We survey the deep seabed from a ship with one small crane and a narrow working deck.
We need an untethered autonomous underwater vehicle, delivered with the wheeled cradle that it lives on.

1. Volume: three vehicles with cradles a year.
2. Depth: 3,000 m in sea water.
3. Speed: at least 2 m/s. One charge lasts 12 hours at 1 m/s with all instruments on, and recharging takes no more than 8 hours.
4. Control: it holds depth and heading at a standstill above the bottom.
5. Survey: it photographs the seabed, scans to both sides with sonar, and measures the magnetic field, temperature and salinity. It knows its speed over the ground, sees obstacles ahead and can be reached by sound.
6. Failure: if power is lost at working depth, it comes up without a command, then reports its position by radio and satellite.
7. Safety: nothing may drop from it on deck or on the hook, powered or not.
8. Size on the cradle: at most 3.4 m long, 0.9 m wide and 1.6 m high, aerial included.
9. Mass with cradle: at most 450 kg.
10. Lifting: the ship's crane may snatch it with twice its weight. The hook needs a link with 70 mm clear width. Crew steady the vehicle with up to 200 N sideways on the highest part of its hull or fins.
11. Towing: the line astern may pull level and sideways with the vehicle's own weight.
12. Deck: two people roll it by hand. It can be lashed down, and stands unlashed on a 20° slope.
13. Turnaround: we charge it and read its data without opening anything pressure-tight. Batteries and electronics come out while it lies in the cradle.

---

**What the depth and the deck demand**

At 3,000 m the sea presses with 30 MPa. I take the vehicle at 300 kg, so its weight is 2.9 kN and a crane snatch is 5.9 kN. Three a year rules out anything that needs its own mould or die.

**A wet hull around small dry housings**

One choice is to make the whole 450 mm hull the pressure vessel. In aluminium 7075-T6 it needs a wall of about 36 mm. That shell weighs 131 kg a metre and displaces 163 kg of sea water, so it spends 80% of its lift on itself, and one leak floods everything. Syntactic foam of 0.45 g/cm³ spends 44%. I therefore flood the hull, shape it from foam blocks, and keep the battery and main electronics dry in three housings.

Each housing is a tube of 200 mm outside and 168 mm bore. The hoop stress is 2 × 30 × 100²/(100² − 84²) = 204 MPa, and 216 at the 170 mm seal bores, against about 450 MPa yield. As a long tube it buckles near 105 MPa. The caps are the weak spot. The blank ones are 32 mm thick, and 1.24 × 30 × (92/32)² gives about 310 MPa. Those with connectors are 42 mm thick, for about 180 MPa, but their row of ports can double that.

**Steering with no way on**

A single propeller with rudders is simpler, but rudders do nothing at a standstill. I use four stern thrusters on a cross of fins, and a fifth upright in a bow tunnel.

The stern thrusters converge aft by 15°. Set parallel, each would act 191 mm from the centre of mass. Angled, its line passes (191 + 1,386 tan 15°) × cos 15° = 543 mm away, for a 3% loss of forward thrust. The bow thruster lifts 995 mm ahead of the centre of mass, and the upper and lower stern thrusters balance its pitch. Turning on the spot also pushes the hull sideways, which nothing corrects.

**Oil instead of air in the thrusters**

In an air-filled pod the sea would push the 12 mm shaft inward with 30 × 113 mm² = 3.4 kN, more than the 3.1 kN static rating of a 6201 bearing. I fill the pods with oil, held 0.15 bar above the sea by a spring and rolling diaphragm. The same push is then under 2 N, and the pod wall needs no strength for depth. The diaphragm has 9 mm of travel in hand on a mean diameter of 52 mm, or 19 ml, against an estimated 8 ml for cold and depth.

The motor drives the propeller directly. At 2.5 m/s I estimate 39 N a propeller, for 1.4 N m at 1,000 rpm; the motor is rated for 1.6 N m and peaks at 3. The peak puts 21 MPa in the shaft at its 9 mm clip grooves. Two bearings behind the rotor take thrust both ways, and the front one floats.

**A frame that opens to starboard**

Housings loaded from the end would mean taking off the nose or tail. Instead, four 25 mm square rails carry six cross frames that are open to starboard. With two clamp jaws and two side blocks off, or three blocks for the battery, a housing slides out sideways. One block isn't enough, because the foam bonded inside the end blocks reaches behind the middle one. Over its rubber liners it is 210 mm across, and the rails stand 220 mm apart.

**Foam that shrinks at depth**

The foam shrinks about 0.5% at full depth, so rigid screws could crack it. The blocks float on shoulder screws over rubber washers. A 10 mm shoulder in a 13 mm hole gives 1.5 mm each way; a 390 mm span needs 1 mm at each end. The long back block needs up to 2.4 mm, so its end holes are slots.

**Coming up, but never dropping early**

An electric magnet holds a steel weight of 58 N in water. Lost power, or a controller that stops feeding its timer, lets it go. A 25 N spring overcomes the magnet's remanence, which a stainless foil keeps to about 8 N.

A magnet alone would also drop the weight on deck. Two spring plungers therefore reach 8.5 mm under its rim, and water pressure draws them clear. I estimate that they free the weight below 25 m and are out again by 5 m on the way up. In shallower water only the vehicle's own 1.6 kg of lift brings it up.

**Hook, tow line and wheels**

Two titanium posts stand on aluminium beams across the upper rails. With the whole snatch on one beam, 2.94 kN × 95 mm over a 33 × 20 mm section gives 127 MPa, against 240 for 6061-T6.

The fins are 6 mm plate. A 200 N push on top of the upper fin bends the 116 mm neck ahead of its thruster to about 96 MPa.

A level side pull on the towing eye puts 2.94 kN × 158 mm into the tail spine where it narrows to 40 mm: 74 MPa. Of the four M12 screws at its root, the two most loaded take about 12 kN each. The eye is flat plate, strong sideways. The same pull upward would bring it to yield, so the vehicle must not be lifted by it, and both faces of the eye are engraved DO NOT LIFT.

The cradle is welded steel box section with four polyethylene saddles. Its wheels stand on outriggers, 564 mm apart. On a 20° slope 400 kg pulls downhill with 1.34 kN, and plain castors would roll away. All four therefore have brakes, and the swivelling pair lock their swivels too. Shared evenly, that is 1.34 kN / 4 × 62.5 mm = 21 N m a brake, and the castors are listed for that. But with the tail downhill the aft pair carries about 70% of the load, and if the tyres only just grip, each of its brakes has to hold 0.7 × 1.34 kN / 2 × 62.5 mm = 29 N m.

On the same slope the hull pushes lengthwise with 1.0 kN, and the saddles are too smooth to hold it. An acetal stop on the fore saddle stands in the mouth of the bow tunnel and catches the hull after 11 to 20 mm either way. That puts about 77 MPa of shear into the tunnel's two lower M4 screws once the hull rests on it. The blow at the end of the slide comes on top: it must be worked out before release, and the gap padded with rubber if the screws can't take it. The stop's ends slope at the top, to lead the tunnel over it if the hull comes down within 30 mm of its place.

**Power and cables**

A bought 48 V, 2.6 kWh lithium-ion pack is the main supply, behind a 35 A fuse; the modem, radio and strobe also have reserve cells. Rated loads total 27 A. Each thruster has its own driver and 7.5 A fuse. Motors, seals, connectors, sensors and castors are bought. Most cables run inside the hull, the longest tied to the frame, and end in moulded plugs; those of the aerial and magnetometer follow the edges of their fins. Within a cable's reach, ports that could harm each other's equipment have different contacts or keyways.

**Made from stock**

Foam is routed. Plates are laser-cut and drilled in jigs, rails and beams sawn, and housings and pods turned. Propellers are printed in nylon powder, because moulding would need a tool for each hand.

**Order of assembly and service**

Pods and housings are built and closed first. Frames join the lower rails; then come sensors, the upper rails, tunnel, tail and pods. The housings slide in, the harness is laid, and the foam goes on. Trim discs and the drop weight go in last, from below, where they can also be reached in the cradle. Charging and data sockets lie under a top cover held by six screws.

**Checked against the brief**

- Volume: met; none of the pieces we make needs its own mould or die.
- Depth: to be tested. The tubes hold by calculation, but the caps have less in hand, and the stress round their ports must be calculated before release.
- Speed: to be tested; by estimate the motors have torque for 2.5 m/s.
- Endurance: about 60 W for propulsion and 80 W for instruments over 12 hours is 1.7 kWh of 2.6; to be tested.
- Recharging: 55 Ah at 10 A takes 5.5 hours plus a short tail; met.
- Depth and heading at a standstill: the forces are there; to be tested. Sideways drift remains.
- Survey: bought sensors cover every item. The magnetometer lies only about 150 mm from the lower thruster's motor, so its error is to be tested with the motors running; if calibration can't remove it, the magnetometer must move farther away.
- Surfacing and reporting: to be tested. The hull floats awash, with the mast 290 mm above the fin cap. Metacentric height is only about 11 mm, and 5 mm once the weight has gone. If the mast won't stand up in waves, ballast must move lower and foam higher.
- Nothing drops: the latches hold without power; to be tested. The magnetic key is held only by its magnet, and the strobe and the action camera's mount only by glue, so all three need lanyards, which aren't in the model yet.
- Size: met, at 3.03 m long, 0.80 m over the swinging castors and their brake pedals, and 1.42 m high, with the loose slings stowed and not lying on the deck beside it.
- Mass: 380 kg allowed for, perhaps 400 with a vehicle of 300 kg; met, to be weighed.
- Lifting: 127 MPa in the beams; the whole frame is to be proof-tested. The link is 82 mm clear: met. Steadying: met at 96 MPa.
- Towing: met for level pulls, at 74 MPa of 240 in the spine and about 100 of 205 in the eye's stainless ring.
- Deck: eyes take lashings. Standing unlashed on 20° is to be tested: it tips only at about 25°, and the stop holds the resting hull by calculation, though the blow is still to be worked out. Each brake must hold 30 N m and the tyres must grip a wet deck, which takes a friction of tan 20° = 0.36. Until both are shown, the wheels must also be chocked. The parts list still asks for brakes of 21 N m; before release it must ask for 30. Rolling by hand, and landing the hull over its stop, are to be tried.
- Turnaround: met; both deck sockets lie outside the pressure housings, and each 210 mm housing passes the 220 mm between the rails.

design.py (build123d, millimetres) builds the pieces and their assembly, and ends with product, the parts list, where each made piece names the folder of its shop programs. Part 1 of 5:

FILE: design.py
"""X to starboard, y forward from the tail seam, z up."""
from collections import defaultdict, namedtuple
from functools import cache
from math import atan2, cos, degrees, radians, sin, sqrt, tan, tau

from build123d import *


X, Y, Z = Vector(1, 0, 0), Vector(0, 1, 0), Vector(0, 0, 1)
SIDES, DIAGONALS = (-1, 1), (45, 135, 225, 315)
ON_FLOOR = (Align.CENTER, Align.CENTER, Align.MIN)
PITCH = {3: 0.5, 4: 0.7, 5: 0.8, 6: 1, 8: 1.25, 10: 1.5, 12: 1.75, 16: 2}  # ISO 261 coarse
CLEAR = {3: 3.4, 4: 4.5, 5: 5.5, 6: 6.6, 8: 9, 10: 11, 12: 13.5, 16: 17}  # ISO 273
CAP_HEAD = {3: 5.5, 4: 7, 5: 8.5, 6: 10, 8: 13}  # ISO 4762
BUTTON_HEAD = {4: 7.6, 5: 9.5, 6: 10.5, 8: 14}  # ISO 7380
HEXAGON = {5: (8, 3.5, 4.7), 6: (10, 4, 5.2), 8: (13, 5.3, 6.8), 10: (16, 6.4, 8.4), 16: (24, 10, 14.8)}  # flats, head, nut
LOCK_NUT = {5: 6.2, 6: 7, 8: 9.2, 10: 11.4, 16: 19.6}  # ISO 7040, with its nylon ring
SUNK_HEAD = 2.24  # ISO 10642, in diameters
LEAD_IN = 0.5
EDGE_BREAK = 0.3  # on the cut edges of sheet that is too large to tumble

Bore = namedtuple("Bore", "at along d depth tap pitch thread sink flat", defaults=(0, 0, 0, 0, False))
# A turned piece: (diameter, z[, radius of the arc that ends there]) outside and inside, grooves (floor, mouth, from, to), threads
Round = namedtuple("Round", "outside inside grooves threads", defaults=((), (), ()))


def plain(at, along, d, depth):
    return Bore(Vector(at), along, d, depth)


def passing(at, along, screw, depth, sunk=False):
    """A clearance hole through depth."""
    return Bore(Vector(at), along, CLEAR[screw], depth + 1, sink=round(SUNK_HEAD * screw, 2) * sunk)


def tapped(at, along, d, length, pitch=None, depth=None):
    pitch = pitch or PITCH[d]
    return Bore(Vector(at), along, round(d - pitch + 0.01, 1), depth or length + 2.5 * pitch, d, pitch, length)


def recess(at, along, d, depth):
    return Bore(Vector(at), along, d, depth, flat=True)


def thread(male, d, start, end, pitch=None, at=(0, 0)):
    return {"male": male, "d": d, "pitch": pitch or PITCH[d], "from": [*at, start], "to": [*at, end]}


def polar(r, angle, z=0):
    return Vector(r * cos(radians(angle)), r * sin(radians(angle)), z)


# ---------------------------------------------------------------- Hull
# With syntactic foam the vehicle weighs 300 kg and is 1.6 kg light in sea water; its centre of buoyancy lies 13 mm straight above its centre of mass.
# Afloat, its metacentric height is 11 mm, and 5 mm once the weight has dropped.
HULL_R, AXIS_HEIGHT = 225, 630
HEEL = 7
SEAM = 2
CORE_X, CORE_Z = 145, 135  # the flooded core inside the buoyancy blocks
COVER_AFT, AFT_SEAM, FORE_SEAM, BAY_AFT, BAY_FORE = 190, 560, 1040, 1600, 1970
FRAME_Y = (150, 450, 685, 915, 1150, 1450)
SIDE_SCREW_Z, RECESS_D = 58, 24
# The foam shrinks 0.5% at 3,000 m, so it floats on ISO 7379 shoulder screws, which seat metal to metal. Under each head a rubber washer presses with 130 N,
# and with 90 N at depth. The holes give 1.5 mm each way, of which spans to 390 mm take 1; the long back block and the nose have slots
SHOULDER_D, SHOULDER_THREAD, SHOULDER_HEAD, SHELL_WASHER = 10, 13, (16, 7), (21, 2)
SHOULDER_L = {"block": 50, "nose": 25, "tail": 16}
PAD_FREE, PAD_T, FOAM_HOLE, FOAM_SLOT, NOSE_SLOT = 4, 3, 13, 4, (14, 11)
GRIP = {kind: length - SHELL_WASHER[1] - PAD_T for kind, length in SHOULDER_L.items()}
RECESS_FLOOR = GRIP["block"]
RAIL, RAIL_X = 25, 95
RAIL_SEAT = CORE_Z - RAIL
LIFT_Y, POST_D, POST_TOP = (528, 1055), 36, 224
BEAM_W, BEAM_T, BEAM_PITCH = 50, 20, 26
SPAN = 2 * RAIL_X + RAIL
MODEM_Y, MODEM_D, MODEM_TOP = 1657, 95, 363
TUNNEL_Y, TUNNEL_D, TUNNEL_WALL, TUNNEL_L = 1845, 164, 5, 410  # shimmed between the rails
LAMP_Y, DROP_Y, CAMERA_Y, LOG_Y = 515, 961, 1550, 1685  # the drop weight lies between two saddles
LAMP_D, DROP_D, CAMERA_D, LOG_D = 60, 130, 76, 110
KEEPER_Z, KEEPER_ROOM_W, KEEPER_ROOM = -156, 60, ((133, 37), (102, 42))  # axis of the drop weight's latches; width, and each reach and depth of their room
# Keel trim, reached from below on both sides of the centre of mass. A disc weighs 0.26 kg in water, and one aft with two forward keeps the hull level
DISC_D, DISC_T, DISC_Y, DISC_COUNT = 90, 6, (FRAME_Y[0], FRAME_Y[4]), (2, 3)
TRIM_STUD, TRIM_STUD_IN = 105, 18  # each takes twelve discs
BACK_SCREW_Y = (640, 1110, 1515, 1675, 1890)
BACK_BAR_Y = 65  # the aft back block's after screw goes into a bar between the rails
BELLY_SCREW_Y = (60, 410, 620, 1010, 1100, 1490, 1635, 1890)
SLING_WELL = (850, 980, 160, 58, 25)  # from, to, width, floor, corner radius
PRY_NOTCH = (53, 183, 24)  # y, offset and diameter, in the edges of the aft back block
ARRAY_AFT, ARRAY_X, ARRAY_CABLE_X = 100, 118, 132
ARRAY_LUG_Y, ARRAY_LUG_T = (200, 490), 18

# A buoyancy block: its ends along the hull, the distance of its flat from the axis, its half width, and (y, diameter) of its wells
Block = namedtuple("Block", "aft fore base half wells", defaults=(CORE_Z, 177, ()))
END_SIDE_BLOCK = Block(0, AFT_SEAM, CORE_X, CORE_Z - SEAM)
MID_SIDE_BLOCK = Block(AFT_SEAM, FORE_SEAM, CORE_X, CORE_Z - SEAM)
AFT_BACK_BLOCK = Block(0, COVER_AFT)
LONG_BACK_BLOCK = Block(AFT_SEAM, BAY_AFT, wells=((LIFT_Y[1], POST_D + 4),))
BOW_BACK_BLOCK = Block(BAY_AFT, BAY_FORE, wells=((MODEM_Y, MODEM_D + 5), (TUNNEL_Y, TUNNEL_D + 4)))
AFT_BELLY_BLOCK = Block(0, AFT_SEAM, wells=((DISC_Y[0], DISC_D + 4), (LAMP_Y, LAMP_D + 4)))
MID_BELLY_BLOCK = Block(AFT_SEAM, FORE_SEAM, wells=((DROP_Y, DROP_D + 8),))
FORE_BELLY_BLOCK = Block(FORE_SEAM, BAY_AFT, wells=((DISC_Y[1], DISC_D + 4), (CAMERA_Y, CAMERA_D + 4)))
BOW_BELLY_BLOCK = Block(BAY_AFT, BAY_FORE, wells=((LOG_Y, LOG_D + 4), (TUNNEL_Y, TUNNEL_D + 4)))


def block_screws(block):
    if block.base == CORE_X:
        stations, offsets = FRAME_Y, (-SIDE_SCREW_Z, SIDE_SCREW_Z)
    elif block == AFT_BACK_BLOCK:
        stations, offsets = (BACK_BAR_Y, *FRAME_Y), (0,)
    else:
        stations, offsets = BACK_SCREW_Y if block in (LONG_BACK_BLOCK, BOW_BACK_BLOCK) else BELLY_SCREW_Y, (-RAIL_X, RAIL_X)
    return [plain((y, s, RECESS_FLOOR), -Z, FOAM_HOLE, RECESS_FLOOR + 1) for y in stations if block.aft < y < block.fore for s in offsets]


def slotted_screws(block):
    """The middle pair locates the long back block; its ends draw in by 2.4 mm, in slots that give 3.5."""
    return [h for h in block_screws(block) if block == LONG_BACK_BLOCK and h.at.X != BACK_SCREW_Y[1]]


# Nose: a land, a long flank arc and a ball end
NOSE_L, NOSE_LAND, NOSE_FLANK_R = 330, 10, 370
NOSE_TIP_R = (NOSE_FLANK_R**2 - (NOSE_FLANK_R - HULL_R) ** 2 - (NOSE_L - NOSE_LAND) ** 2) / (2 * (NOSE_FLANK_R - NOSE_L + NOSE_LAND))
NOSE_TURN = atan2(NOSE_L - NOSE_LAND - NOSE_TIP_R, NOSE_FLANK_R - HULL_R)
NOSE_PROFILE = [(0, 0), (HULL_R, 0), (HULL_R, NOSE_LAND),
                (HULL_R - NOSE_FLANK_R * (1 - cos(NOSE_TURN)), NOSE_LAND + NOSE_FLANK_R * sin(NOSE_TURN), -NOSE_FLANK_R), (0, NOSE_L, -NOSE_TIP_R)]
PROBE_X, PROBE_D, PROBE_L = 115, 48, 240  # echo sounder and water probe
NOSE_SCREWS = [(s * 185, t * 60) for s in SIDES for t in SIDES]
INSERT_D, INSERT_L = 20, 30
NOSE_ROOM, NOSE_ROOM_Z = ((340, 95), (260, 190), (170, 250)), -20  # diameter and depth of each step of the flooded hollow, and its axis
TRIM_D, TRIM_TOP, TRIM_BOLTS = 332, -70, [(s * 45, -105) for s in SIDES]
TRIM_STACK = {"Trim plate": (8, 10), "Trim shim": (2, 4)}  # thickness and count, which is set once in the tank

# Tail: u runs aft from the seam, v outward from the axis
TAIL_L, TAIL_END_R, TAIL_SHOULDER_R, TAIL_SHOULDER_ANGLE, TAIL_FLANK_R = 595, 45, 300, 11.5, 2485
TAIL_GAP = 3.2  # each side of a fin's middle plane
TAIL_SKIN = [(0, HULL_R), (TAIL_SHOULDER_R * sin(radians(TAIL_SHOULDER_ANGLE)), HULL_R - TAIL_SHOULDER_R * (1 - cos(radians(TAIL_SHOULDER_ANGLE))), TAIL_SHOULDER_R),
             (TAIL_L - 1, TAIL_END_R, TAIL_FLANK_R)]
BULKHEAD_U, BULKHEAD_T, BULKHEAD_R, BULKHEAD_NOTCH = 135, 20, 174, 20
BULKHEAD_WINDOWS = (30, 70, 150, 180, 210, 250, 290, 330)  # they lighten the tail and let it flood
SPINE_U, SPINE_R, SPINE_END_R = BULKHEAD_U + BULKHEAD_T, 40, 20
TAIL_ROOM = [(0, BULKHEAD_R), (160, BULKHEAD_R), (172, BULKHEAD_R - 8, 13), (208, 80), (428, 80), (440, 72, 13), (453, SPINE_R),
             (522, SPINE_R), (572, SPINE_END_R + 1, 76), (TAIL_L - 1, SPINE_END_R + 1)]
SPINE_FLAT = (13, 1)  # diameter and depth of the spot faces for the screws' shoulders
TAIL_SCREWS = ((145, BULKHEAD_R + GRIP["tail"]), (470, SPINE_R - SPINE_FLAT[1] + GRIP["block"]))  # u, and v of the recess's floor
CABLE_NOTCH = (396, 436, 16)  # from, to, and how far from the fin's middle plane
BRACKET_POCKET = (150, 274, 8)

# ---------------------------------------------------------------- Frame
FRAME_T, BAY_FRAME_T, LANE_Z = 20, 16, 75
LINER_T, SEAT_R, MOUTH = 5, 104, 105.5  # the seat squeezes the liner by 1 mm, of which half is left at the worst tolerance and full depth
JAW_TIP, JAW_EAR, JAW_SHOULDER, JAW_TIE_X = 40, 15, 97, 136
LOCATOR, LOCATOR_X, LOCATOR_REACH, DOWEL_D, DOWEL_L, DOWEL_OUT = (30, 40, 40), 101, 30, 8, 24, 10  # its dowel enters a cap, and fixes the housing's place and roll
NOTCH_X, NOTCH_Z, LAMP_TIE_Y, RELEASE_TIE_Y = 65, 116, (95, 260, 385), (1400, 1240, 1075)
BOW_FRAME_Y = (BAY_AFT + BAY_FRAME_T / 2, BAY_FORE - FRAME_T / 2)
PLATE_W, PLATE_T, UNIT_PITCH = 70, 6, 44
# Anode seats and all bolted faces of frame, fins, pod lugs and housing flanges are masked from the anodising and bedded in conductive jointing paste,
# so that each wet aluminium piece is within 1 ohm of a zinc anode.
ANODE_Y = (590, 1765)
TIE_Y, TIE_MOUNT_H = (100, 260, 410, 570, 720, 870, 1020, 1180, 1330, 1480), 6
RIB_Y, RIB_T, RIB_SCREW, KEY_Y = (230, 350, 470), 12, (11, 185), 376
CHARGE_PLACE = Pos(0, RIB_Y[2] + RIB_T / 2, RIB_SCREW[1])  # both deck sockets lie under the top cover
DATA_PLACE = Pos(0, RIB_Y[0] - RIB_T / 2, RIB_SCREW[1]) * Rot(0, 0, 180)
COVER_T, COVER_ANGLE, COVER_SCREW_ANGLE = 2, 52.5, 48
PANEL_T, PANEL_ANGLE, PANEL_SCREW_ANGLE = 5, 36.4, 26

JAW_SCREWS = [passing((SPAN / 2 + JAW_EAR, s * (CORE_Z - RAIL / 2), FRAME_T / 2), -X, 8, JAW_EAR) for s in SIDES]
JAW_HOLES = [*JAW_SCREWS, *(tapped((CORE_X, s * SIDE_SCREW_Z, FRAME_T / 2), -X, 8, 17) for s in SIDES), tapped((JAW_TIE_X, JAW_SHOULDER, FRAME_T / 2), -Y, 5, 11)]
FRAME_HOLES = ([h for s in SIDES for h in (tapped((-CORE_X, s * SIDE_SCREW_Z, FRAME_T / 2), X, 8, 17), tapped((-RAIL_X, s * RAIL_SEAT, FRAME_T / 2), Y * -s, 8, 18),
                                           tapped((RAIL_X - RAIL / 2, s * (CORE_Z - RAIL / 2), FRAME_T / 2), -X, 8, 18))]
               + [tapped((0, CORE_Z, FRAME_T / 2), -Y, 8, 17), tapped((0, -CORE_Z, FRAME_T / 2), Y, 10, TRIM_STUD_IN + 3)])
LOCATOR_SCREWS = [passing((-LOCATOR_X - 21, s * 12, FRAME_T + LOCATOR[2]), -Z, 6, LOCATOR[2]) for s in SIDES]
DOWEL_HOLE = plain((-LOCATOR_X, 0, FRAME_T + LOCATOR_REACH), -X, DOWEL_D, LOCATOR[0] + 1)
FRAME_HOLES += [tapped((h.at.X, h.at.Y, FRAME_T), -Z, 6, FRAME_T + 2) for h in LOCATOR_SCREWS]
BAY_FRAME_HOLES, NOSE_FRAME_HOLES = (
    [tapped((s * RAIL_X, k * RAIL_SEAT, t / 2), Y * -k, 8, 18) for s in SIDES for k in SIDES]
    + [tapped(polar(HULL_R - PANEL_T, a + s * PANEL_SCREW_ANGLE, t / 2), -polar(1, a + s * PANEL_SCREW_ANGLE), 4, 11) for a in (0, 180) for s in SIDES]
    for t in (BAY_FRAME_T, FRAME_T))
NOSE_FRAME_SCREWS = [plain((*p, FRAME_T), -Z, NOSE_SLOT[1], FRAME_T) for p in NOSE_SCREWS]
NOSE_FRAME_HOLES += [passing((*p, FRAME_T), -Z, 10, FRAME_T) for p in TRIM_BOLTS]
BOW_SCREWS, FRAME_SCREWS = ([passing((y, 0, RAIL / 2), -Z, 8, RAIL, sunk=True) for y in stations] for stations in (BOW_FRAME_Y, FRAME_Y))
KEEPER_LUG, KEEPER_SCREW_Y, KEEPER_D = (10, 40), (-12, 12), 10
KEEPER_LUG_Z = (KEEPER_Z - 19, -RAIL_SEAT - 1)
# Depth latches: in air and afloat a spring holds each plunger out in the drop weight's groove with 25 N, whatever the magnet does. The barrel is shut on air,
# so the sea drives the plunger in: it is clear of the weight below 25 m, and is out again at 5 m on the way up
LATCH_BORE, LATCH_STROKE, PLUNGER_L, PLUNGER_NOSE, LATCH_SCREW_R = 20, 10, 32, 26, 14
LATCH_FLOOR = -PLUNGER_L - LATCH_STROKE
RELEASE_SPRING_D, RELEASE_SPRING_WIRE, RELEASE_SPRING_L, RELEASE_SPRING_FREE = 12, 1.2, 33, 50
LATCH_BARREL = Round([(28, LATCH_FLOOR - 5), (28, -14), (38, -14), (38, 0)], [(0, LATCH_FLOOR), (LATCH_BORE, LATCH_FLOOR), (LATCH_BORE, -2), (LATCH_BORE + 1.4, 0)])
LATCH_BARREL_HOLES = [tapped((s * LATCH_SCREW_R, 0, 0), -Z, 4, 8) for s in SIDES]
LATCH_PLUNGER = Round([(LATCH_BORE - 0.07, -PLUNGER_L), (LATCH_BORE - 0.07, 0), (KEEPER_D - 0.1, 0), (KEEPER_D - 0.1, PLUNGER_NOSE)], grooves=[(15.8, LATCH_BORE, -6.4, -3)])
PLUNGER_POCKET = recess((0, 0, -PLUNGER_L), Z, RELEASE_SPRING_D + 1, RELEASE_SPRING_L - LATCH_STROKE)
LATCH_SCREWS = [passing((KEEPER_LUG[0], s * LATCH_SCREW_R, KEEPER_Z), -X, 4, KEEPER_LUG[0], sunk=True) for s in SIDES]
KEEPER_LUG_HOLES = [plain((0, 0, KEEPER_Z), X, KEEPER_D + 0.1, KEEPER_LUG[0] + 1), *LATCH_SCREWS,
                    *(plain((0, 0, KEEPER_Z + s * 8.5), X, 3, KEEPER_LUG[0] + 1) for s in SIDES),  # the sea's way to the plunger
                    *(tapped((0, y, RAIL / 2 - CORE_Z), X, 5, KEEPER_LUG[0] + 2) for y in KEEPER_SCREW_Y)]


def rail_holes(upper, side):
    """The port rails are screwed to the cross frames and carry the cables; the jaws' screws pass through the starboard ones."""
    holes = [*BOW_SCREWS, tapped((-BULKHEAD_U, 0, 0), X, 8, 23), passing((TUNNEL_Y, RAIL / 2, 0), -Y, 4, RAIL)]
    if side < 0:
        holes += FRAME_SCREWS + [tapped((y, RAIL / 2, 0), -Y, 5, RAIL + 2) for y in (TIE_Y if upper else LAMP_TIE_Y + RELEASE_TIE_Y)]
    else:
        holes += [passing((y, RAIL / 2, 0), -Y, 8, RAIL) for y in FRAME_Y]
    if upper:
        holes += [tapped((y, 0, RAIL / 2), -Z, 8, RAIL + 3) for y in (*BACK_SCREW_Y, *(y + s * BEAM_PITCH / 2 for y in LIFT_Y for s in SIDES))]
        holes.append(passing((BACK_BAR_Y, -side * RAIL / 2, 0), Y * side, 8, RAIL, sunk=True))
        return holes + [passing((y, 0, RAIL / 2), -Z, 6, RAIL) for y in RIB_Y] + [tapped((MODEM_Y, 0, -RAIL / 2), Z, 6, 13)]
    holes += [tapped((y, 0, RAIL / 2), -Z, 8, RAIL + 3) for y in BELLY_SCREW_Y] + [tapped((y, 0, -RAIL / 2), Z, 6, 13) for y in (LAMP_Y, DROP_Y, CAMERA_Y, LOG_Y, *ANODE_Y)]
    return holes + [tapped((y, RAIL / 2, 0), -Y, 8, RAIL + 3) for y in ARRAY_LUG_Y] + [passing((DROP_Y + y, RAIL / 2, 0), -Y, 5, RAIL) for y in KEEPER_SCREW_Y]


PLATE_RAIL_SCREWS = [passing((s * RAIL_X, 0, PLATE_T), -Z, 6, PLATE_T, sunk=True) for s in SIDES]
PLATE_UNIT_SCREWS = [passing((s * UNIT_PITCH / 2, 0, PLATE_T), -Z, 5, PLATE_T, sunk=True) for s in SIDES]
BEAM_SCREWS = [passing((s * RAIL_X, t * BEAM_PITCH / 2, BEAM_T), -Z, 8, BEAM_T, sunk=True) for s in SIDES for t in SIDES]
BEAM_HOLES = [*BEAM_SCREWS, passing((0, 0, BEAM_T), -Z, 16, BEAM_T)]
BACK_BAR_L = 2 * RAIL_X - RAIL
BACK_BAR_HOLES = [tapped((0, 0, RAIL / 2), -Z, 8, RAIL + 3), *(tapped((s * BACK_BAR_L / 2, 0, 0), X * -s, 8, 18) for s in SIDES)]
POST_L = POST_TOP - CORE_Z - BEAM_T
LIFTING_POST = Round([(16, -42), (16, 0), (POST_D, 0), (POST_D, POST_L)], grooves=[(13.2, 16, -17, -13)], threads=[thread(True, 16, -42, -17)])
POST_HOLES = [tapped((0, 0, POST_L), -Z, 16, 31)]  # M16 lifting eye
RIB_HOLES = [h for s in SIDES for h in (tapped((s * RAIL_X, CORE_Z, RIB_T / 2), Y, 6, 18), passing((s * RIB_SCREW[0], RIB_SCREW[1], RIB_T), -Z, 5, RIB_T),
                                        tapped(polar(HULL_R - COVER_T, 90 + s * COVER_SCREW_ANGLE, RIB_T / 2), -polar(1, 90 + s * COVER_SCREW_ANGLE), 4, 10))]
COVER_SCREWS = [passing(Y * y + w * HULL_R, -w, 4, COVER_T) for y in RIB_Y for w in (Z.rotate(Axis.Y, s * COVER_SCREW_ANGLE) for s in SIDES)]
KEY_HOLE, POST_HOLE = plain((0, KEY_Y, HULL_R), -Z, 32, 6), plain((0, LIFT_Y[0], HULL_R), -Z, POST_D + 2, 6)
# A stainless foil leaves the magnet 700 N of hold and 8 N of remanence, against the weight's 58 N in water and the ejector spring's 25 N
MAGNET_D, MAGNET_H, MAGNET_FOIL = 70, 35, 0.1
DROP_TOP, DROP_L = -RAIL_SEAT - MAGNET_H - MAGNET_FOIL, 70
# The weight goes up with its flats at the plungers, and takes a quarter turn. With the magnet off it sinks 0.5 mm, into two seats that keep it from turning back,
# and from there the magnet lifts it again
DROP_NECK, DROP_FLATS, DROP_RIM = 112, 111, 5.8
DROP_WEIGHT = Round([(DROP_D, -DROP_L), (DROP_D, 0)], grooves=[(DROP_NECK, DROP_D, -DROP_RIM - 11, -DROP_RIM)])
DROP_SEATS = [recess((s * DROP_D / 2, 0, KEEPER_Z - DROP_TOP + 0.45), X * -s, KEEPER_D, 8.8) for s in SIDES]
EJECTOR_POCKET = recess((0, 0, 0), -Z, RELEASE_SPRING_D + 1, RELEASE_SPRING_L)
DROP_HOLES = [plain((s * 45, 0, -DROP_L), Z, 8, 10) for s in SIDES]  # for a pin spanner
PANEL_SCREWS = [passing(Y * y + w * HULL_R, -w, 4, PANEL_T, sunk=True) for y in BOW_FRAME_Y for w in (Z.rotate(Axis.Y, s * PANEL_SCREW_ANGLE) for s in SIDES)]

# Foam that fills the bays of the frame; it is bonded to the blocks and panels with elastic polyurethane and comes off with them, or lies under the cover
FILLER_PLAY, FILLER_X, FILLER_Z, SLAB_X = 1, 45, (-96, 102), 109
LONG_FILLER, SHORT_FILLER = (FRAME_Y[k + 1] - FRAME_Y[k] - FRAME_T - 2 * FILLER_PLAY for k in (0, 2))
SMALL_FILLER, SMALL_FILLER_Y, TOP_FILLER_TRAVEL = 100, (976, 1511), 3  # the top fillers move with the long back block
SLAB_Y, GAP_FILLER_Y, GAP_FILLER_Z = (461, 627), (490, 604), (-82, 15)
COVER_FILLER_Y, KEY_FILLER_Y = (242, 338), (398, 458)
BOW_FILLER_L, BOW_FILLER_Y, BOW_FILLER_X, BOW_FILLER_Z = 158, (1696, 1855), 113, (16, 128)

# ---------------------------------------------------------------- Pressure housings and junction box
HOUSING_D, HOUSING_BORE, SEAL_BORE, CAP_FLANGE, CAP_T, CAP_SCREW_R = 200, 168, 170, 20, 42, 92.5  # at 30 MPa the wall bears 0.4 of its yield; it buckles at 105 MPa
ELECTRONICS_L, BATTERY_L = 340, 430
CONTROL_Y, BATTERY_Y, NAVIGATION_Y = 100, 635, 1500  # outer faces of the caps that carry the connectors
PORT = {"Signal": (11.11, 1.27), "Power": (15.88, 1.41), "Trunk": (19.05, 1.59)}  # 7/16-20, 5/8-18 and 3/4-16 UNF subsea connector ports
# SAE J1926-1 ports -4 and -8 for the elbows: the spot face; mouth, depth and taper of the O-ring's seat; the stud's neck; the ring's bore and cord
SealPort = namedtuple("SealPort", "face mouth depth taper neck ring")
SEAL_PORT = {"Signal": SealPort(21, 12.45, 2.4, 12, 9.25, (8.92, 1.83)), "Trunk": SealPort(30, 20.65, 2.5, 15, 16.75, (16.36, 2.21))}
PORTS = [(x, y, "Power" if y > 0 and x < 48 else "Signal") for y in (40, -40) for x in (-48, -16, 16, 48)] + [(66, 15, "Signal")]
BATTERY_PORTS = [PORTS[k] for k in (0, 2, 3)]
STUD_L, PLUG_END, VALVE_PORT = 19, 45, (-66, 15, "Signal")
CAP_RINGS = (27, 35)
END_CAP = Round([(HOUSING_D, 0), (HOUSING_D, CAP_FLANGE), (SEAL_BORE - 0.08, CAP_FLANGE), (SEAL_BORE - 0.08, CAP_T - 2), (SEAL_BORE - 2, CAP_T)],  # H8/f7
                grooves=[(164.4, SEAL_BORE, z - 2.3, z + 2.3) for z in CAP_RINGS])
BLANK_CAP = END_CAP._replace(inside=[(0, 32), (150, 32), (150, CAP_T)])
CAP_SCREWS = [passing(polar(CAP_SCREW_R, a), Z, 6, CAP_FLANGE) for a in DIAGONALS]
JACKING_HOLES = [tapped(polar(CAP_SCREW_R, a), Z, 6, CAP_FLANGE + 2) for a in (90, 270)]  # two of the cap's screws push it off the tube
CAP_DOWEL_HOLES = [plain((s * HOUSING_D / 2, 0, CAP_FLANGE / 2), X * -s, DOWEL_D + 0.1, DOWEL_OUT + 1)._replace(sink=10) for s in SIDES]
RACK_W, RACK_L, RACK_T, RACK_BEND, RACK_SIDE = 148, 250, 3, 4, 22
RACK_END_W, RACK_FLANGE, RACK_SCREW, RACK_RELIEF = 128, 28, (56, 19), 10
RACK_WINDOWS = [(45, 50, 108), (217, 30, 96)]  # middle, length and width of the openings for leads
RACK_RING_T = 10
RACK_RING = Round([(HOUSING_BORE - 0.6, 0), (HOUSING_BORE - 0.6, RACK_RING_T)], [(100, 0), (100, RACK_RING_T)], [(161.6, HOUSING_BORE, 2.7, 7.3)])
RACK_RING_SCREWS = [passing((s * RACK_SCREW[0], RACK_T - RACK_SCREW[1], RACK_RING_T), -Z, 5, RACK_RING_T) for s in SIDES]
BOARD_T, BOARD_SPACER = 1.6, 8
POWER_HEADER_Y, TRUNK_HEADER_Y, PEG_D, PEG_AHEAD = 31, -1, 3, 10.05  # Mega-Fit and Mini-Fit headers and their locating pegs
HEADER_PEGS = ((-5.7, 5.7), (-8.4, 8.4), (0,))  # inlet, thrusters, link
POWER_BOARD, POWER_BOARD_Z = (130, 100), 185
POWER_BOARD_HOLES = [(s * x, y) for s in SIDES for x, y in ((32, 45), (60, -45))]
MODULE, MODULE_X, MODULE_Z, MODULE_PITCH = (64, 38, 110), 33, 130, 60
NAVIGATOR_DOWELS = [plain((s * 20, 0, MODULE[2] / 2 + s * 45), -Y, 4, 6) for s in SIDES]
NAVIGATOR_PLAY, NAVIGATOR_SLOT = 0.03, 1  # the dowels slip into its foot, which holds its heading to 0.02 degrees; their distance may be 0.5 off each way
RACK_DOWELS = [plain((MODULE_Z + h.at.Z - CAP_T, MODULE_X - h.at.X, 0), Z, h.d, RACK_T + 1) for h in NAVIGATOR_DOWELS]
RACK_SCREWS = [passing((RACK_T, s * RACK_SCREW[0], RACK_SCREW[1]), -X, 5, RACK_T) for s in SIDES]
MODULE_SCREWS = [passing((MODULE_Z + (MODULE[2] + t * MODULE_PITCH) / 2 - CAP_T, s * MODULE_X, 0), Z, 4, RACK_T) for s in SIDES for t in SIDES]
RACK_HOLES = ([tapped((POWER_BOARD_Z - y - CAP_T, x, 0), Z, 3, RACK_T + 2) for x, y in POWER_BOARD_HOLES] + MODULE_SCREWS
              + [passing((x, h.at.Y, h.at.Z), way, 5, RACK_T) for h in RACK_SCREWS for x, way in ((0, X), (RACK_L, -X))])
# The pack is clamped between two plates that bear in the tube's bore, as the rack rings do; the four rods take only its push and pull along the hull
PACK_D, PACK_LAYER, PACK_STAND, TIE_R, TIE_ANGLES = 166, 70, 92, 68, (0, 90, 180, 270)
TIE_ROD_L, TIE_ROD_IN, PACK_WASHER, PACK_WINDOW, PACK_BOSS_D = 403, 10, (18, 1.6), (106, 88, 8), 148
PACK_SPACER_L = PACK_STAND - RACK_RING_T
PACK_SPACER = Round([(16, 0), (16, PACK_SPACER_L)], [(7, 0), (7, PACK_SPACER_L)])
PACK_PLATE = RACK_RING._replace(inside=())
PACK_PLATE_HOLES = ([passing(polar(TIE_R, a), Z, 6, RACK_RING_T) for a in TIE_ANGLES]
                    + [plain(polar(76.5, a + s * 12), Z, 5, RACK_RING_T + 1) for a in (90, 270) for s in SIDES])  # gas passes to the relief valve, and a leak to the probe


def port_holes(ports):
    """For the connectors, the relief valve and the anode."""
    return [tapped((x, y, 0), Z, PORT[kind][0], STUD_L + 3, PORT[kind][1], CAP_T + 1) for x, y, kind in (*ports, VALVE_PORT)] + [tapped((0, 0, 0), Z, 6, 13)]


def ring_seat(kind):
    """(radius, depth) down an elbow's port: the taper, and 45 degrees on into the thread."""
    port, (d, pitch) = SEAL_PORT[kind], PORT[kind]
    foot, core = port.mouth / 2 - port.depth * tan(radians(port.taper)), (d - pitch) / 2
    return [(port.mouth / 2, 0), (foot, port.depth), (core, port.depth + foot - core)]


def pressure_tube(length):
    land = CAP_T - CAP_FLANGE + 2
    mouth = [(SEAL_BORE + 2, 0), (SEAL_BORE, 3), (SEAL_BORE, land), (HOUSING_BORE, land + 3)]
    return Round([(HOUSING_D, 0), (HOUSING_D, length)], mouth + [(d, length - z) for d, z in reversed(mouth)])


def tube_holes(length):
    return [tapped(polar(CAP_SCREW_R, a, z), way, 6, 13) for a in DIAGONALS for z, way in ((0, Z), (length, -Z))]


CONNECTOR_CAP_HOLES = CAP_SCREWS + JACKING_HOLES + CAP_DOWEL_HOLES + port_holes(PORTS) + [tapped((s * RACK_SCREW[0], RACK_T - RACK_SCREW[1], CAP_T), -Z, 5, 11) for s in SIDES]
BATTERY_CAP_HOLES = CAP_SCREWS + JACKING_HOLES + CAP_DOWEL_HOLES + port_holes(BATTERY_PORTS) + [tapped(polar(TIE_R, a, CAP_T), -Z, 6, 12) for a in TIE_ANGLES]
BOX_D, BOX_BORE, BOX_H, BOX_FLOOR, BOX_SCREW_R, BOX_PORT_R, LID_T, TRUNK_Z = 180, 150, 76, 12, 82.5, 60, 10, 30
BOX_BOARD_D, BOX_BOARD_HOLES = 96, [(-40, 0), (40, 0), (0, -40), (-16, 40), (16, 40)]
BOX_FEEDS = (4, 1, 2, 3)  # the fused feed that each port takes
JUNCTION_BOX = Round([(BOX_D, 0), (BOX_D, BOX_H)], [(0, BOX_FLOOR), (BOX_BORE, BOX_FLOOR), (BOX_BORE, BOX_H - 1.5), (BOX_BORE + 1.5, BOX_H)])
TRUNK_SEAT = recess((0, BOX_D / 2, TRUNK_Z), -Y, SEAL_PORT["Trunk"].face, 2)
TRUNK_PORT = tapped(TRUNK_SEAT.at - Y * TRUNK_SEAT.depth, -Y, PORT["Trunk"][0], 18, PORT["Trunk"][1])
BOX_HOLES = ([tapped(polar(BOX_PORT_R, a), Z, PORT["Signal"][0], BOX_FLOOR + 3, PORT["Signal"][1]) for a in DIAGONALS]
             + [tapped(polar(BOX_SCREW_R, a, BOX_H), -Z, 5, 13) for a in DIAGONALS] + [tapped(polar(BOX_SCREW_R, a), Z, 6, 23) for a in (20, 200)]
             + [tapped((*p, BOX_FLOOR), -Z, 3, 7) for p in BOX_BOARD_HOLES])
BOX_LID = Round([(BOX_BORE - 0.2, -10), (BOX_BORE - 0.2, 0), (BOX_D, 0), (BOX_D, LID_T)], grooves=[(144.4, BOX_BORE, -6.8, -2.2)])
LID_SCREWS = [passing(polar(BOX_SCREW_R, a, LID_T), -Z, 5, LID_T) for a in DIAGONALS]
OIL_PORT, FILL_PORT = (tapped((s * 55, 0, LID_T), -Z, 10, 23, 1) for s in SIDES)
BOX_BLEED = tapped((0, 66, LID_T), -Z, 5, 23)._replace(sink=11.2)  # at the top: oil is pumped in until it comes clear here, then on to charge the compensator
LID_HOLES = [*LID_SCREWS, OIL_PORT, FILL_PORT, BOX_BLEED]
COMPENSATOR_X, COMPENSATOR_L = 132, 100

# ---------------------------------------------------------------- Thruster pod: z aft from the tube's end, x outboard
POD_D, POD_ANGLE, POD_U, POD_V = 90, 15, 536, 191
TUBE_FRONT, POD_TIP, CONE_Z, CONE_END, HUB_Z, SPINNER_Z, SPINNER_TIP, HUB_D = -133, -170, 24, 64, 65, 95, 139, 50
STATOR_D, STATOR_BORE, STATOR_Z, ROTOR_D = 78, 34, (-82, -22), 32.6
SHAFT_D, BEARING_D, BEARING_Z, WET_BEARING_Z = 12, 32, (-94, -14, -4), 49  # 6201 and 6901 bearings in H7 seats
CLIP_Z, SEAL_Z, PIN_Z, SHAFT_END, DRIVER_Z, DIAPHRAGM_Z, PISTON_Z = 6, 38, 68, 105, -100, -119, -143
WASHER_T = 1  # the acetal ring under the driver board
# The diaphragm's bead lies in a closed groove between the tube's shoulder and the slip washer's rebate, squeezed 20% (11 to 29 at the limits) and filling 78% of it
BEAD_D, BEAD_W, BEAD_H, BEAD_GROOVE, BEAD_GROOVE_H, CAP_THREAD = 77, 2.4, 3.4, (71, 78.2), 2.7, 80
POD_TUBE = Round([(84, TUBE_FRONT), (POD_D, -121, 30), (POD_D, 0)],
                 [(CAP_THREAD, TUBE_FRONT), (CAP_THREAD, -123), (BEAD_GROOVE[1], -122), (BEAD_GROOVE[1], DIAPHRAGM_Z), (70, DIAPHRAGM_Z), (70, -92), (76, -92), (76, -72),
                  (STATOR_D, -72), (STATOR_D, -19), (82, -19), (82, -8), (84, -8), (84, 0)],
                 [(81, 78, -125, -122), (POD_D - 0.6, POD_D, -99, -98), (83, 80, -19, -16)], [thread(False, CAP_THREAD, TUBE_FRONT, -125, 1.5), thread(False, 82, -8, -16, 1.5)])
REAR_CARRIER = Round([(82, -17), (82, -7.5), (83.9, -7.5), (83.9, 0), (POD_D, 0), (POD_D, 6), (68, CONE_Z, 21)],
                     [(26, -17), (26, -14), (BEARING_D, -14), (BEARING_D, 7), (36, 7), (36, 17), (40, 17), (40, CONE_Z)],
                     [(79.6, 83, -10.5, -7.5), (80.9, 84, -5.3, -2.5), (37, 34, 7, 9.5)], [thread(True, 82, -17, -10.5, 1.5), thread(False, 36, 17, 9.5, 1)])
REAR_CONE = Round([(31.5, CLIP_Z), (31.5, 9), (36, 9), (36, 17.5), (39.92, 17.5), (39.92, CONE_Z), (67, CONE_Z), (HUB_D, CONE_END)],
                  [(26, CLIP_Z), (26, SEAL_Z), (23, SEAL_Z), (23, 45), (14, 45), (14, 48), (20, 48), (20, WET_BEARING_Z), (24, WET_BEARING_Z), (24, 55.5), (28, 55.5), (28, CONE_END)],  # EN 12756 seal seat
                  [(34.4, 37, 15, 17.5), (37.7, 40, 19.7, 21.8), (29, 26, 55.5, 58)], [thread(True, 36, 9, 15, 1), thread(False, 28, CONE_END, 58, 1)])
CARRIER_HOLES = [plain((s * 27, 0, CONE_Z), -Z, 5, 7) for s in SIDES]  # for a pin spanner, under the cone
CONE_SLOPE = Vector(HUB_D - 67, 0, 2 * (CONE_END - CONE_Z)).normalized()
# Both oil ports lie in the cone, behind the fin's trailing edge: a check valve on a spot face, and the bleed beside it
CONE_PORT, BLEED_ANGLE = Axis(Vector(67 / 2, 0, CONE_Z) + CONE_SLOPE * 10, CONE_SLOPE.cross(Y)), 35
VALVE_SEAT = recess(CONE_PORT.position, CONE_PORT.direction, 13, 1)
POD_FILLER = tapped(VALVE_SEAT.at + VALVE_SEAT.along * VALVE_SEAT.depth, VALVE_SEAT.along, 6, 12, depth=20)
POD_BLEED = tapped(*(v.rotate(Axis.Z, BLEED_ANGLE) for v in (CONE_PORT.position, CONE_PORT.direction)), 5, 13, depth=20)._replace(sink=11.2)
CONE_HOLES = [POD_FILLER, POD_BLEED, *(plain((0, s * 19.5, CONE_END), -Z, 4, 6) for s in SIDES)]  # for a pin spanner, behind the hub
RETAINER = Round([(23.6, 55), (23.6, 58), (28, 58), (28, CONE_END)], [(20, 55), (20, 57), (13, 57), (13, CONE_END)], threads=[thread(True, 28, 58, CONE_END, 1)])
RETAINER_HOLES = [plain((s * 10, 0, CONE_END), -Z, 3, 3) for s in SIDES]  # for a pin spanner
FRONT_SEAT_D = BEARING_D + 0.04  # the carrier's shrink fit closes it to a sliding fit on the bearing
FRONT_CARRIER = Round([(69, DRIVER_Z + WASHER_T), (69, -92), (76.09, -92), (76.09, -84)],  # shrunk into the tube; its bearing floats
                      [(54, DRIVER_Z + WASHER_T), (54, -96.5), (26, -96.5), (26, -94.6), (FRONT_SEAT_D, -94.6), (FRONT_SEAT_D, -84)])
DRIVER_D, DRIVER_HOLES, LEAD_R = 69, [(-30.5, 0), (30.5, 0)], 27
FRONT_CARRIER_HOLES = [plain((0, s * LEAD_R, -84), -Z, 10, 17) for s in SIDES] + [tapped((*p, DRIVER_Z + WASHER_T), Z, 3, 7) for p in DRIVER_HOLES]
# Compensator, drawn charged. The pod is first filled under vacuum by its bleed. It is charged, and topped up on its fin, with an oil gun on the valve until the stem stands 6 mm out.
# The oil then stands 0.15 bar above the sea, with 19 ml in hand before the stem's head stops, against 8 ml that cold and depth take
PISTON_D, PISTON_L, PISTON_BORE, STROKE_IN, STROKE_OUT, DIAPHRAGM_T = 48, 10, 56, 9, 3, 0.8
STEM_D, STEM_STOP = 8, -165
SPRING_SEAT, SPRING_L, SPRING_FREE, SPRING_D, SPRING_WIRE = -159, 13, 34, 26, 1.6
PISTON_BACK = PISTON_Z - PISTON_L
CAP_NOSE, CAP_PILOT = -123.5, (60, 2)
BEAD_FLOOR = DIAPHRAGM_Z - BEAD_GROOVE_H
SLIP_WASHER = Round([(CAP_PILOT[0] - 0.2, CAP_NOSE - CAP_PILOT[1] + 0.2), (CAP_PILOT[0] - 0.2, CAP_NOSE), (BEAD_GROOVE[1] - 0.2, CAP_NOSE), (BEAD_GROOVE[1] - 0.2, BEAD_FLOOR),
                     (BEAD_GROOVE[0], BEAD_FLOOR), (BEAD_GROOVE[0], DIAPHRAGM_Z - DIAPHRAGM_T)],
                    [(PISTON_BORE, CAP_NOSE - CAP_PILOT[1] + 0.2), (PISTON_BORE, DIAPHRAGM_Z - DIAPHRAGM_T - LEAD_IN), (PISTON_BORE + 2 * LEAD_IN, DIAPHRAGM_Z - DIAPHRAGM_T)])
VENTED_CAP = Round([(16, POD_TIP), (84, TUBE_FRONT, 42), (CAP_THREAD, TUBE_FRONT), (CAP_THREAD, CAP_NOSE)],
                   [(13, POD_TIP), (13, STEM_STOP), (STEM_D, STEM_STOP), (STEM_D, SPRING_SEAT), (SPRING_D + 1, SPRING_SEAT), (SPRING_D + 1, PISTON_BACK - STROKE_OUT),
                    (PISTON_BORE, PISTON_BACK - STROKE_OUT), (PISTON_BORE, CAP_NOSE - CAP_PILOT[1]), (CAP_PILOT[0], CAP_NOSE - CAP_PILOT[1]), (CAP_PILOT[0], CAP_NOSE)],
                   [(77.6, 81, TUBE_FRONT, -130)], [thread(True, CAP_THREAD, CAP_NOSE, -130, 1.5)])
CAP_VENTS = [plain((s * 18, 0, PISTON_BACK - STROKE_OUT), -Z, 5, 14) for s in SIDES]  # they also take a pin spanner
PISTON = Round([(PISTON_D, PISTON_BACK), (PISTON_D, PISTON_Z)])
PISTON_HUB, PISTON_SCREW = 12, passing((0, 0, PISTON_Z), -Z, 4, PISTON_L, sunk=True)
STEM_HEAD = STEM_STOP - STROKE_IN
STEM_END = STEM_HEAD - 2
PISTON_STEM = Round([(12, STEM_END), (12, STEM_HEAD), (STEM_D - 0.2, STEM_HEAD), (STEM_D - 0.2, PISTON_BACK)])
STEM_HOLES = [tapped((0, 0, PISTON_BACK), -Z, 4, 8)]
CLIPS = (CLIP_Z, SEAL_Z - 27.1)  # behind the thrust bearings, and under the seal's spring
SHAFT = Round([(SHAFT_D, -94.5), (SHAFT_D, -84), (15, -84), (15, -22), (18, -22), (18, -14), (SHAFT_D, -14), (SHAFT_D, SHAFT_END)], grooves=[(9, SHAFT_D, z, z + 1.15) for z in CLIPS])  # DIN 6799
PIN_D, HUB_PLAY = 4, 0.3
DRIVE_PIN_HOLE = plain((SHAFT_D / 2, 0, PIN_Z), -X, PIN_D, SHAFT_D + 2)
SHAFT_END_HOLE = tapped((0, 0, SHAFT_END), -Z, 5, 13)
SPINNER_SEAT = 130
SPINNER = Round([(HUB_D, SPINNER_Z), (HUB_D, 100), (38, 125, 56), (11, SPINNER_TIP, 25)], [(12.2, SPINNER_Z), (12.2, SHAFT_END), (5.5, SHAFT_END), (5.5, SPINNER_SEAT), (9, SPINNER_SEAT), (9, SPINNER_TIP)])
ELBOW_Z, ELBOW_H, OUTLET_Z, OUTLET_OFFSET = -111, 22, -87, 8.5
ELBOW_SEAT = recess((-POD_D / 2, 0, ELBOW_Z), X, SEAL_PORT["Signal"].face, 1.5)
POD_PORT = tapped(ELBOW_SEAT.at + X * ELBOW_SEAT.depth, X, PORT["Signal"][0], 12, PORT["Signal"][1])  # its thread strips at 20 kN; the lock nut's 10 N m pulls 4.5
LUG, LUG_Z, LUG_FOOT, LUG_BEVEL = (22, 8, 72), -75, 44.9, 30
LUG_SCREW_R, LUG_SCREW_Z = LUG_FOOT + LUG[0] / 2, (-64, -42)
LUG_HOLES = [tapped((LUG[0] / 2, LUG[1] / 2, z - LUG_Z), -Y, 6, LUG[1] + 2) for z in LUG_SCREW_Z]
POD_ANODE, POD_ANODE_AT = (24, 11), (58, -18)  # a zinc button beside each pod, on the starboard or lower face of its fin
# Blade sections: radius, chord, thickness, skew toward the trailing edge
BLADE = [(19, 26, 7, 0), (32, 29, 6, -1), (47, 49, 4.5, -1), (62, 66, 3.6, 3), (75, 68, 3, 9), (85, 54, 2.5, 16), (91, 31, 2.2, 20), (93, 11, 2, 22)]
BLADE_PITCH, BLADE_RAKE, BLADE_EDGE, BLADES, TUNNEL_BLADE_SCALE = 170, 20, 1.2, 3, 0.74
STRUT_IN, STRUT_REBATE, STRUT_OUT, STRUT_T = 46, 67.5, 76.75, 12
STRUT_SCREWS = [passing((LUG_SCREW_R, -STRUT_T / 2, z), Y, 6, STRUT_T) for z in LUG_SCREW_Z]
STRUT_TAPS = [tapped((STRUT_OUT, 0, z), -X, 5, 9) for z in (-53, -16)]
TUNNEL_POD_Z = (POD_TIP + SPINNER_TIP) / 2
TUNNEL_SCREWS = [passing((s * TUNNEL_D / 2, 0, h.at.Z - TUNNEL_POD_Z), X * -s, 5, TUNNEL_WALL, sunk=True) for h in STRUT_TAPS for s in SIDES]
TUNNEL_HOLES = (TUNNEL_SCREWS + [tapped((0, s * TUNNEL_D / 2, t * (CORE_Z - RAIL / 2)), Y * -s, 4, 7) for s in SIDES for t in SIDES]
                + [plain((-TUNNEL_D / 2, -OUTLET_OFFSET, OUTLET_Z - TUNNEL_POD_Z), X, 38, 13)])

# ---------------------------------------------------------------- Fins, in (u, v)
FIN_T, FIN_ROOT_V, FIN_BOLT_V, SLOT_U, SLOT_W = 6, 17.5, 26.5, 168, 6.5  # the bolts clamp each fin to one cheek of its slot
UPRIGHT_BOLT_U, LEVEL_BOLT_U = (200, 280, 360, 445), (260, 340, 420, 495)
FIN_TIE = (345, 62)
TRAILING_ROOT = [(510, FIN_ROOT_V), (540, 145)]
GUARD_FOOT, GUARD_SWEEP, GUARD = (164, 206), 39, (215, 25, 16)  # the cable guard on the upper fin's leading edge
GUARD_START, GUARD_WAY, GUARD_WEB, GUARD_BEVEL, GUARD_SLOT = 14, 14, 3, 3, 6.3
GUARD_PLACE = Pos(*GUARD_FOOT) * Rot(0, 0, 90 - GUARD_SWEEP)
GUARD_SCREWS = [passing((x, -20, GUARD[2] / 2), -Z, 4, 6, sunk=True) for x in (32, 125)]
GUARD_HOLES = GUARD_SCREWS + [tapped((h.at.X, h.at.Y, -GUARD[2] / 2), Z, 4, 7) for h in GUARD_SCREWS]


def leading_edge(along, behind):
    return tuple((GUARD_PLACE * Pos(along, -behind)).position)[:2]


UPPER_FIN = [(175, FIN_ROOT_V), *TRAILING_ROOT, (563, 243), (590, 350), (582, 485), (525, 485), leading_edge(235, GUARD_WAY), leading_edge(0, GUARD_WAY)]
LOWER_FIN = [(175, FIN_ROOT_V), *TRAILING_ROOT, (562, 230), (626, 328), (250, 328), (175, 198)]
SIDE_FIN = [(238, FIN_ROOT_V), *TRAILING_ROOT, (560, 236), (590, 272), (590, 285), (340, 285), (238, 186)]
BRACKET_T, BRACKET_BEND, BRACKET_V, BRACKET_FLANGE = 4, 5, (118, 164), 34
BRACKET_LEG = [(SPINE_U + 12, BRACKET_V[0]), (205, BRACKET_V[0]), (268, 150), (268, 188), (194, 203), (182, BRACKET_V[1]), (SPINE_U + 12, BRACKET_V[1])]

BRACKET_FIN_SCREWS = [passing((*p, BRACKET_T), -Z, 5, BRACKET_T, sunk=True) for p in ((207, 191), (250, 182))]
BRACKET_FOOT_SCREWS = [passing((SPINE_U + BRACKET_T, v, 23), -X, 6, BRACKET_T) for v in (129, 153)]
MAST_U, MAST_D, MAST_COLLAR, MAST_TOP = 542, 34, 26, 800
MAST_FOOT, MAST_SCREWS = (30, 56, 16), [(MAST_U + s * 7, 472) for s in SIDES]
FIN_CAP_FOOT, FIN_CAP_TOP, FIN_CAP_HALF = 350, 510, 25
FIN_CAP = [(272, FIN_CAP_FOOT), (597, FIN_CAP_FOOT), (628, 484), (566, FIN_CAP_TOP), (398, FIN_CAP_TOP)]
FIN_CAP_BLENDS = [(11, 20, 400), (6, 95, 250), (15, 14, 16), (18, 10, 12), (11, 60, 140)]  # at each edge: half thickness, width and radius of the blend
FIN_CAP_ROOM = [(285, 335), (592, 335), (592, 355), (585, 490), (560, 502), (470, 502), (400, 470), (290, 350)]
FIN_CAP_SCREWS, FIN_CAP_SEAT = [(560, 442), (440, 405)], 11
TUBE_V, TUBE_D, TUBE_U, TUBE_CLIP_U, CLIP_EAR = 356, 54, (248, 613), (312, 555), 38  # the magnetometer under the lower fin
POD_PLACE = Plane((POD_U, POD_V, 0), x_dir=polar(1, 90 - POD_ANGLE), z_dir=polar(1, -POD_ANGLE)).location


def fin_holes(bolts, others=(), anode_side=1):
    def by_pod(x, z):
        return tuple((POD_PLACE * Pos(x, 0, z)).position)[:2]

    lugs = [(by_pod(s * LUG_SCREW_R, z), 6) for s in SIDES for z in LUG_SCREW_Z]
    screws = [passing((*p, FIN_T / 2), -Z, d, FIN_T) for p, d in [*(((u, FIN_BOLT_V), 8) for u in bolts), *lugs, *others]]
    return screws + [tapped((*p, FIN_T / 2), -Z, d, FIN_T + 2) for p, d in ((FIN_TIE, 5), (by_pod(anode_side * POD_ANODE_AT[0], POD_ANODE_AT[1]), 4))]


UPPER_FIN_HOLES = fin_holes(UPRIGHT_BOLT_U, [*((leading_edge(h.at.X, -h.at.Y), 4) for h in GUARD_SCREWS), *((p, 4) for p in MAST_SCREWS), *((p, 6) for p in FIN_CAP_SCREWS)])
UPPER_FIN_HOLES += [tapped((h.at.X, h.at.Y, FIN_T / 2), -Z, 5, FIN_T + 2) for h in BRACKET_FIN_SCREWS]
LOWER_FIN_HOLES = fin_holes(UPRIGHT_BOLT_U, [((u, TUBE_V - CLIP_EAR), 5) for u in TUBE_CLIP_U], -1)
SIDE_FIN_HOLES = fin_holes(LEVEL_BOLT_U)

# Tail spine and bulkhead, with z = u
SPIGOT_L, SLOT_END = 30, 525
SPINE_END = TAIL_L + SPIGOT_L
TAIL_SPINE = Round([(2 * SPINE_R, SPINE_U), (2 * SPINE_R, 520), (2 * SPINE_END_R - 0.06, 555), (2 * SPINE_END_R - 0.06, SPINE_END)])
SPINE_SEATS = [recess(polar(FIN_BOLT_V, a, u) + polar(SPINE_R, a + 90), -polar(1, a + 90), 14, SPINE_R - FIN_T / 2)
               for a in (0, 90, 180, 270) for u in (UPRIGHT_BOLT_U if a % 180 else LEVEL_BOLT_U)]
FIN_BOLTS = [passing(h.at + h.along * h.depth, h.along, 8, FIN_T) for h in SPINE_SEATS]
SPINE_SCREW_D = 12  # four of them take the towing eye's side pull into the bulkhead
SPINE_SCREWS = [passing(polar(27, a, BULKHEAD_U), Z, SPINE_SCREW_D, BULKHEAD_T, sunk=True) for a in DIAGONALS]
SPINE_FLATS = [recess(polar(SPINE_R, a, TAIL_SCREWS[1][0]), -polar(1, a), *SPINE_FLAT) for a in DIAGONALS]
TIP_END, TIP_SCREW_R, TIP_SEAT = 658, 14, 8
SPINE_HOLES = ([tapped(h.at + h.along * FIN_T, h.along, 8, 18, depth=31) for h in FIN_BOLTS]
               + [tapped(h.at + Z * BULKHEAD_T, Z, SPINE_SCREW_D, 23) for h in SPINE_SCREWS] + [tapped(h.at + h.along * h.depth, h.along, 8, 16) for h in SPINE_FLATS]
               + [tapped((0, s * TIP_SCREW_R, SPINE_END), -Z, 6, 18) for s in SIDES])
BULKHEAD_RAIL_SCREWS = [passing((s * RAIL_X, t * (CORE_Z - RAIL / 2), SPINE_U), -Z, 8, BULKHEAD_T, sunk=True) for s in SIDES for t in SIDES]
BULKHEAD_BOX_SCREWS = [passing(polar(BOX_SCREW_R, a, SPINE_U), -Z, 6, BULKHEAD_T) for a in (160, 340)] + [passing((COMPENSATOR_X, s * 22, SPINE_U), -Z, 6, BULKHEAD_T) for s in SIDES]
BULKHEAD_HOLES = (SPINE_SCREWS + BULKHEAD_RAIL_SCREWS + BULKHEAD_BOX_SCREWS + [tapped(polar(BULKHEAD_R, a, TAIL_SCREWS[0][0]), -polar(1, a), 8, 17) for a in DIAGONALS]
                  + [tapped((-FIN_T / 2 - h.at.Z, h.at.Y, SPINE_U), -Z, 6, BULKHEAD_T + 2) for h in BRACKET_FOOT_SCREWS])
TIP_L, TIP_FLOOR = TIP_END - TAIL_L, TIP_END - SPINE_END  # the tip's z runs forward from its small end
TAIL_TIP = Round([(43, 0), (50, 9), (54, 10), (2 * TAIL_END_R - 1, TIP_L - 5), (2 * TAIL_END_R - 1, TIP_L)], [(0, TIP_FLOOR), (2 * SPINE_END_R, TIP_FLOOR), (2 * SPINE_END_R, TIP_L)])
TIP_SEATS = [recess((0, s * TIP_SCREW_R, 0), Z, 11, TIP_SEAT) for s in SIDES]
TIP_SCREWS = [passing((0, s * TIP_SCREW_R, TIP_SEAT), Z, 6, TIP_FLOOR - TIP_SEAT) for s in SIDES]
# The towing eye is cut from plate, and its tongue sits in a pocket of the tip. A side pull of twice the vehicle's weight gives 200 MPa at the ring's root and 100 in the tongue.
# Round the outer half of the ring, both faces are engraved DO NOT LIFT, 6 mm high and 0.2 mm deep.
TOW_T, TOW_EDGE_R, TOW_RING, TOW_HOLE, TOW_BLEND = 12, 4, (66, 35), (36, 37), 10  # ring and hole: diameter, and distance from the tip
TONGUE_W, TONGUE_L, TONGUE_PLAY = 34, 26, 0.1
TOW_SCREWS = [passing((s * 9, 0, TIP_FLOOR), -Z, 6, TIP_FLOOR - TONGUE_L, sunk=True) for s in SIDES]
TOW_HOLES = [tapped((h.at.X, -TONGUE_L, 0), Y, 6, 15) for h in TOW_SCREWS]
TIP_HOLES = TIP_SCREWS + TOW_SCREWS

# ---------------------------------------------------------------- Cradle, with z from the hull's axis
CRADLE_HALF, CRADLE_AFT, CRADLE_RAIL_L, CRADLE_TOP = 205, -15, 985, -395
BOX_SECTION = (50, 80, 3, 6)  # wide, high, wall, corner radius
CRADLE_MID = CRADLE_TOP - BOX_SECTION[1] / 2
CROSS_L = 2 * (CRADLE_HALF - BOX_SECTION[0])
EYE_AT, CASTOR_AT, END_EYE_X = 75, 280, -120
SPLICE, SPLICE_BOLTS = (310, 66, 5), (-123, -41, 41, 123)
SADDLE_Y, SADDLE_T, SADDLE_HALF, SADDLE_KNEE = (55, 765, 1366, 1785), 125, 219, -280
SHOE_T, SHOE_BOLTS = 4, [(s * 165, z) for s in SIDES for z in (-355, -296)]
SADDLE_FOOT = CRADLE_HALF - 7
SHOE_LEAN = degrees(atan2(SADDLE_HALF - SADDLE_FOOT, SADDLE_KNEE - CRADLE_TOP))
SADDLE_SIDE = [(SADDLE_FOOT, CRADLE_TOP), (SADDLE_HALF, SADDLE_KNEE), (SADDLE_HALF, -174), (192, -147)]
SADDLE_HORN_R, SADDLE_EDGE_R = 20, 5
SADDLE_GAP = (188, -263, 20)  # width, floor and corner radius of the relief under the keel
SHOE_SIDE = [(SADDLE_FOOT + 5, CRADLE_TOP), (SADDLE_HALF + 5, -277), (160, -277), (78, -325)]
SHOE_END_H, HANDLE = 108, (10, 105, 55, 20)  # rod, width, reach, bend radius
CASTOR_X, CASTOR_H, WHEEL_D, CASTOR_TRAIL, CASTOR_BOLT, SWIVEL = 282, 155, 125, 35, (30, 40), 62  # castor plate 105 x 85 with holes at 80 x 60
OUTRIGGER, OUTRIGGER_T, GUSSET_T, GUSSET_Y = (135, 120, 80), 8, 5, 27  # reach, width, height
OUTRIGGER_Z, OUTRIGGER_BEND, OUTRIGGER_CORNER = CASTOR_H - AXIS_HEIGHT, 10, 10
OUTRIGGER_HOLES = [passing((OUTRIGGER_T, 0, CRADLE_MID - OUTRIGGER_Z), -X, 16, OUTRIGGER_T)]
OUTRIGGER_PIN_Y = 45  # two pins keep it from turning on its bolt
OUTRIGGER_PINS = [plain(OUTRIGGER_HOLES[0].at + Y * s * OUTRIGGER_PIN_Y, -X, 10, OUTRIGGER_T + 1) for s in SIDES]
OUTRIGGER_HOLES += OUTRIGGER_PINS + [tapped((CASTOR_X - CRADLE_HALF + s * CASTOR_BOLT[0], t * CASTOR_BOLT[1], 0), Z, 8, OUTRIGGER_T + 3) for s in SIDES for t in SIDES]
GUSSET, GUSSET_WINDOW = [(12, 0), (100, 0), (100, 5), (14, 70), (0, 70), (0, 12)], [(16, 12), (72, 12), (16, 54)]
SMALL_SLEEVE, LARGE_SLEEVE = (20, 4.5), (28, 5.5)  # diameter and wall of the tubes that keep the M10 and M16 bolts from crushing the box section
CRADLE_END_HOLE, *CRADLE_RAIL_HOLES = (plain((x, BOX_SECTION[0] / 2, 0), -Y, (LARGE_SLEEVE if x == CASTOR_AT else SMALL_SLEEVE)[0], BOX_SECTION[0] + 1)
                                       for x in (END_EYE_X, EYE_AT, CASTOR_AT, *(CRADLE_RAIL_L + b for b in SPLICE_BOLTS[:2])))
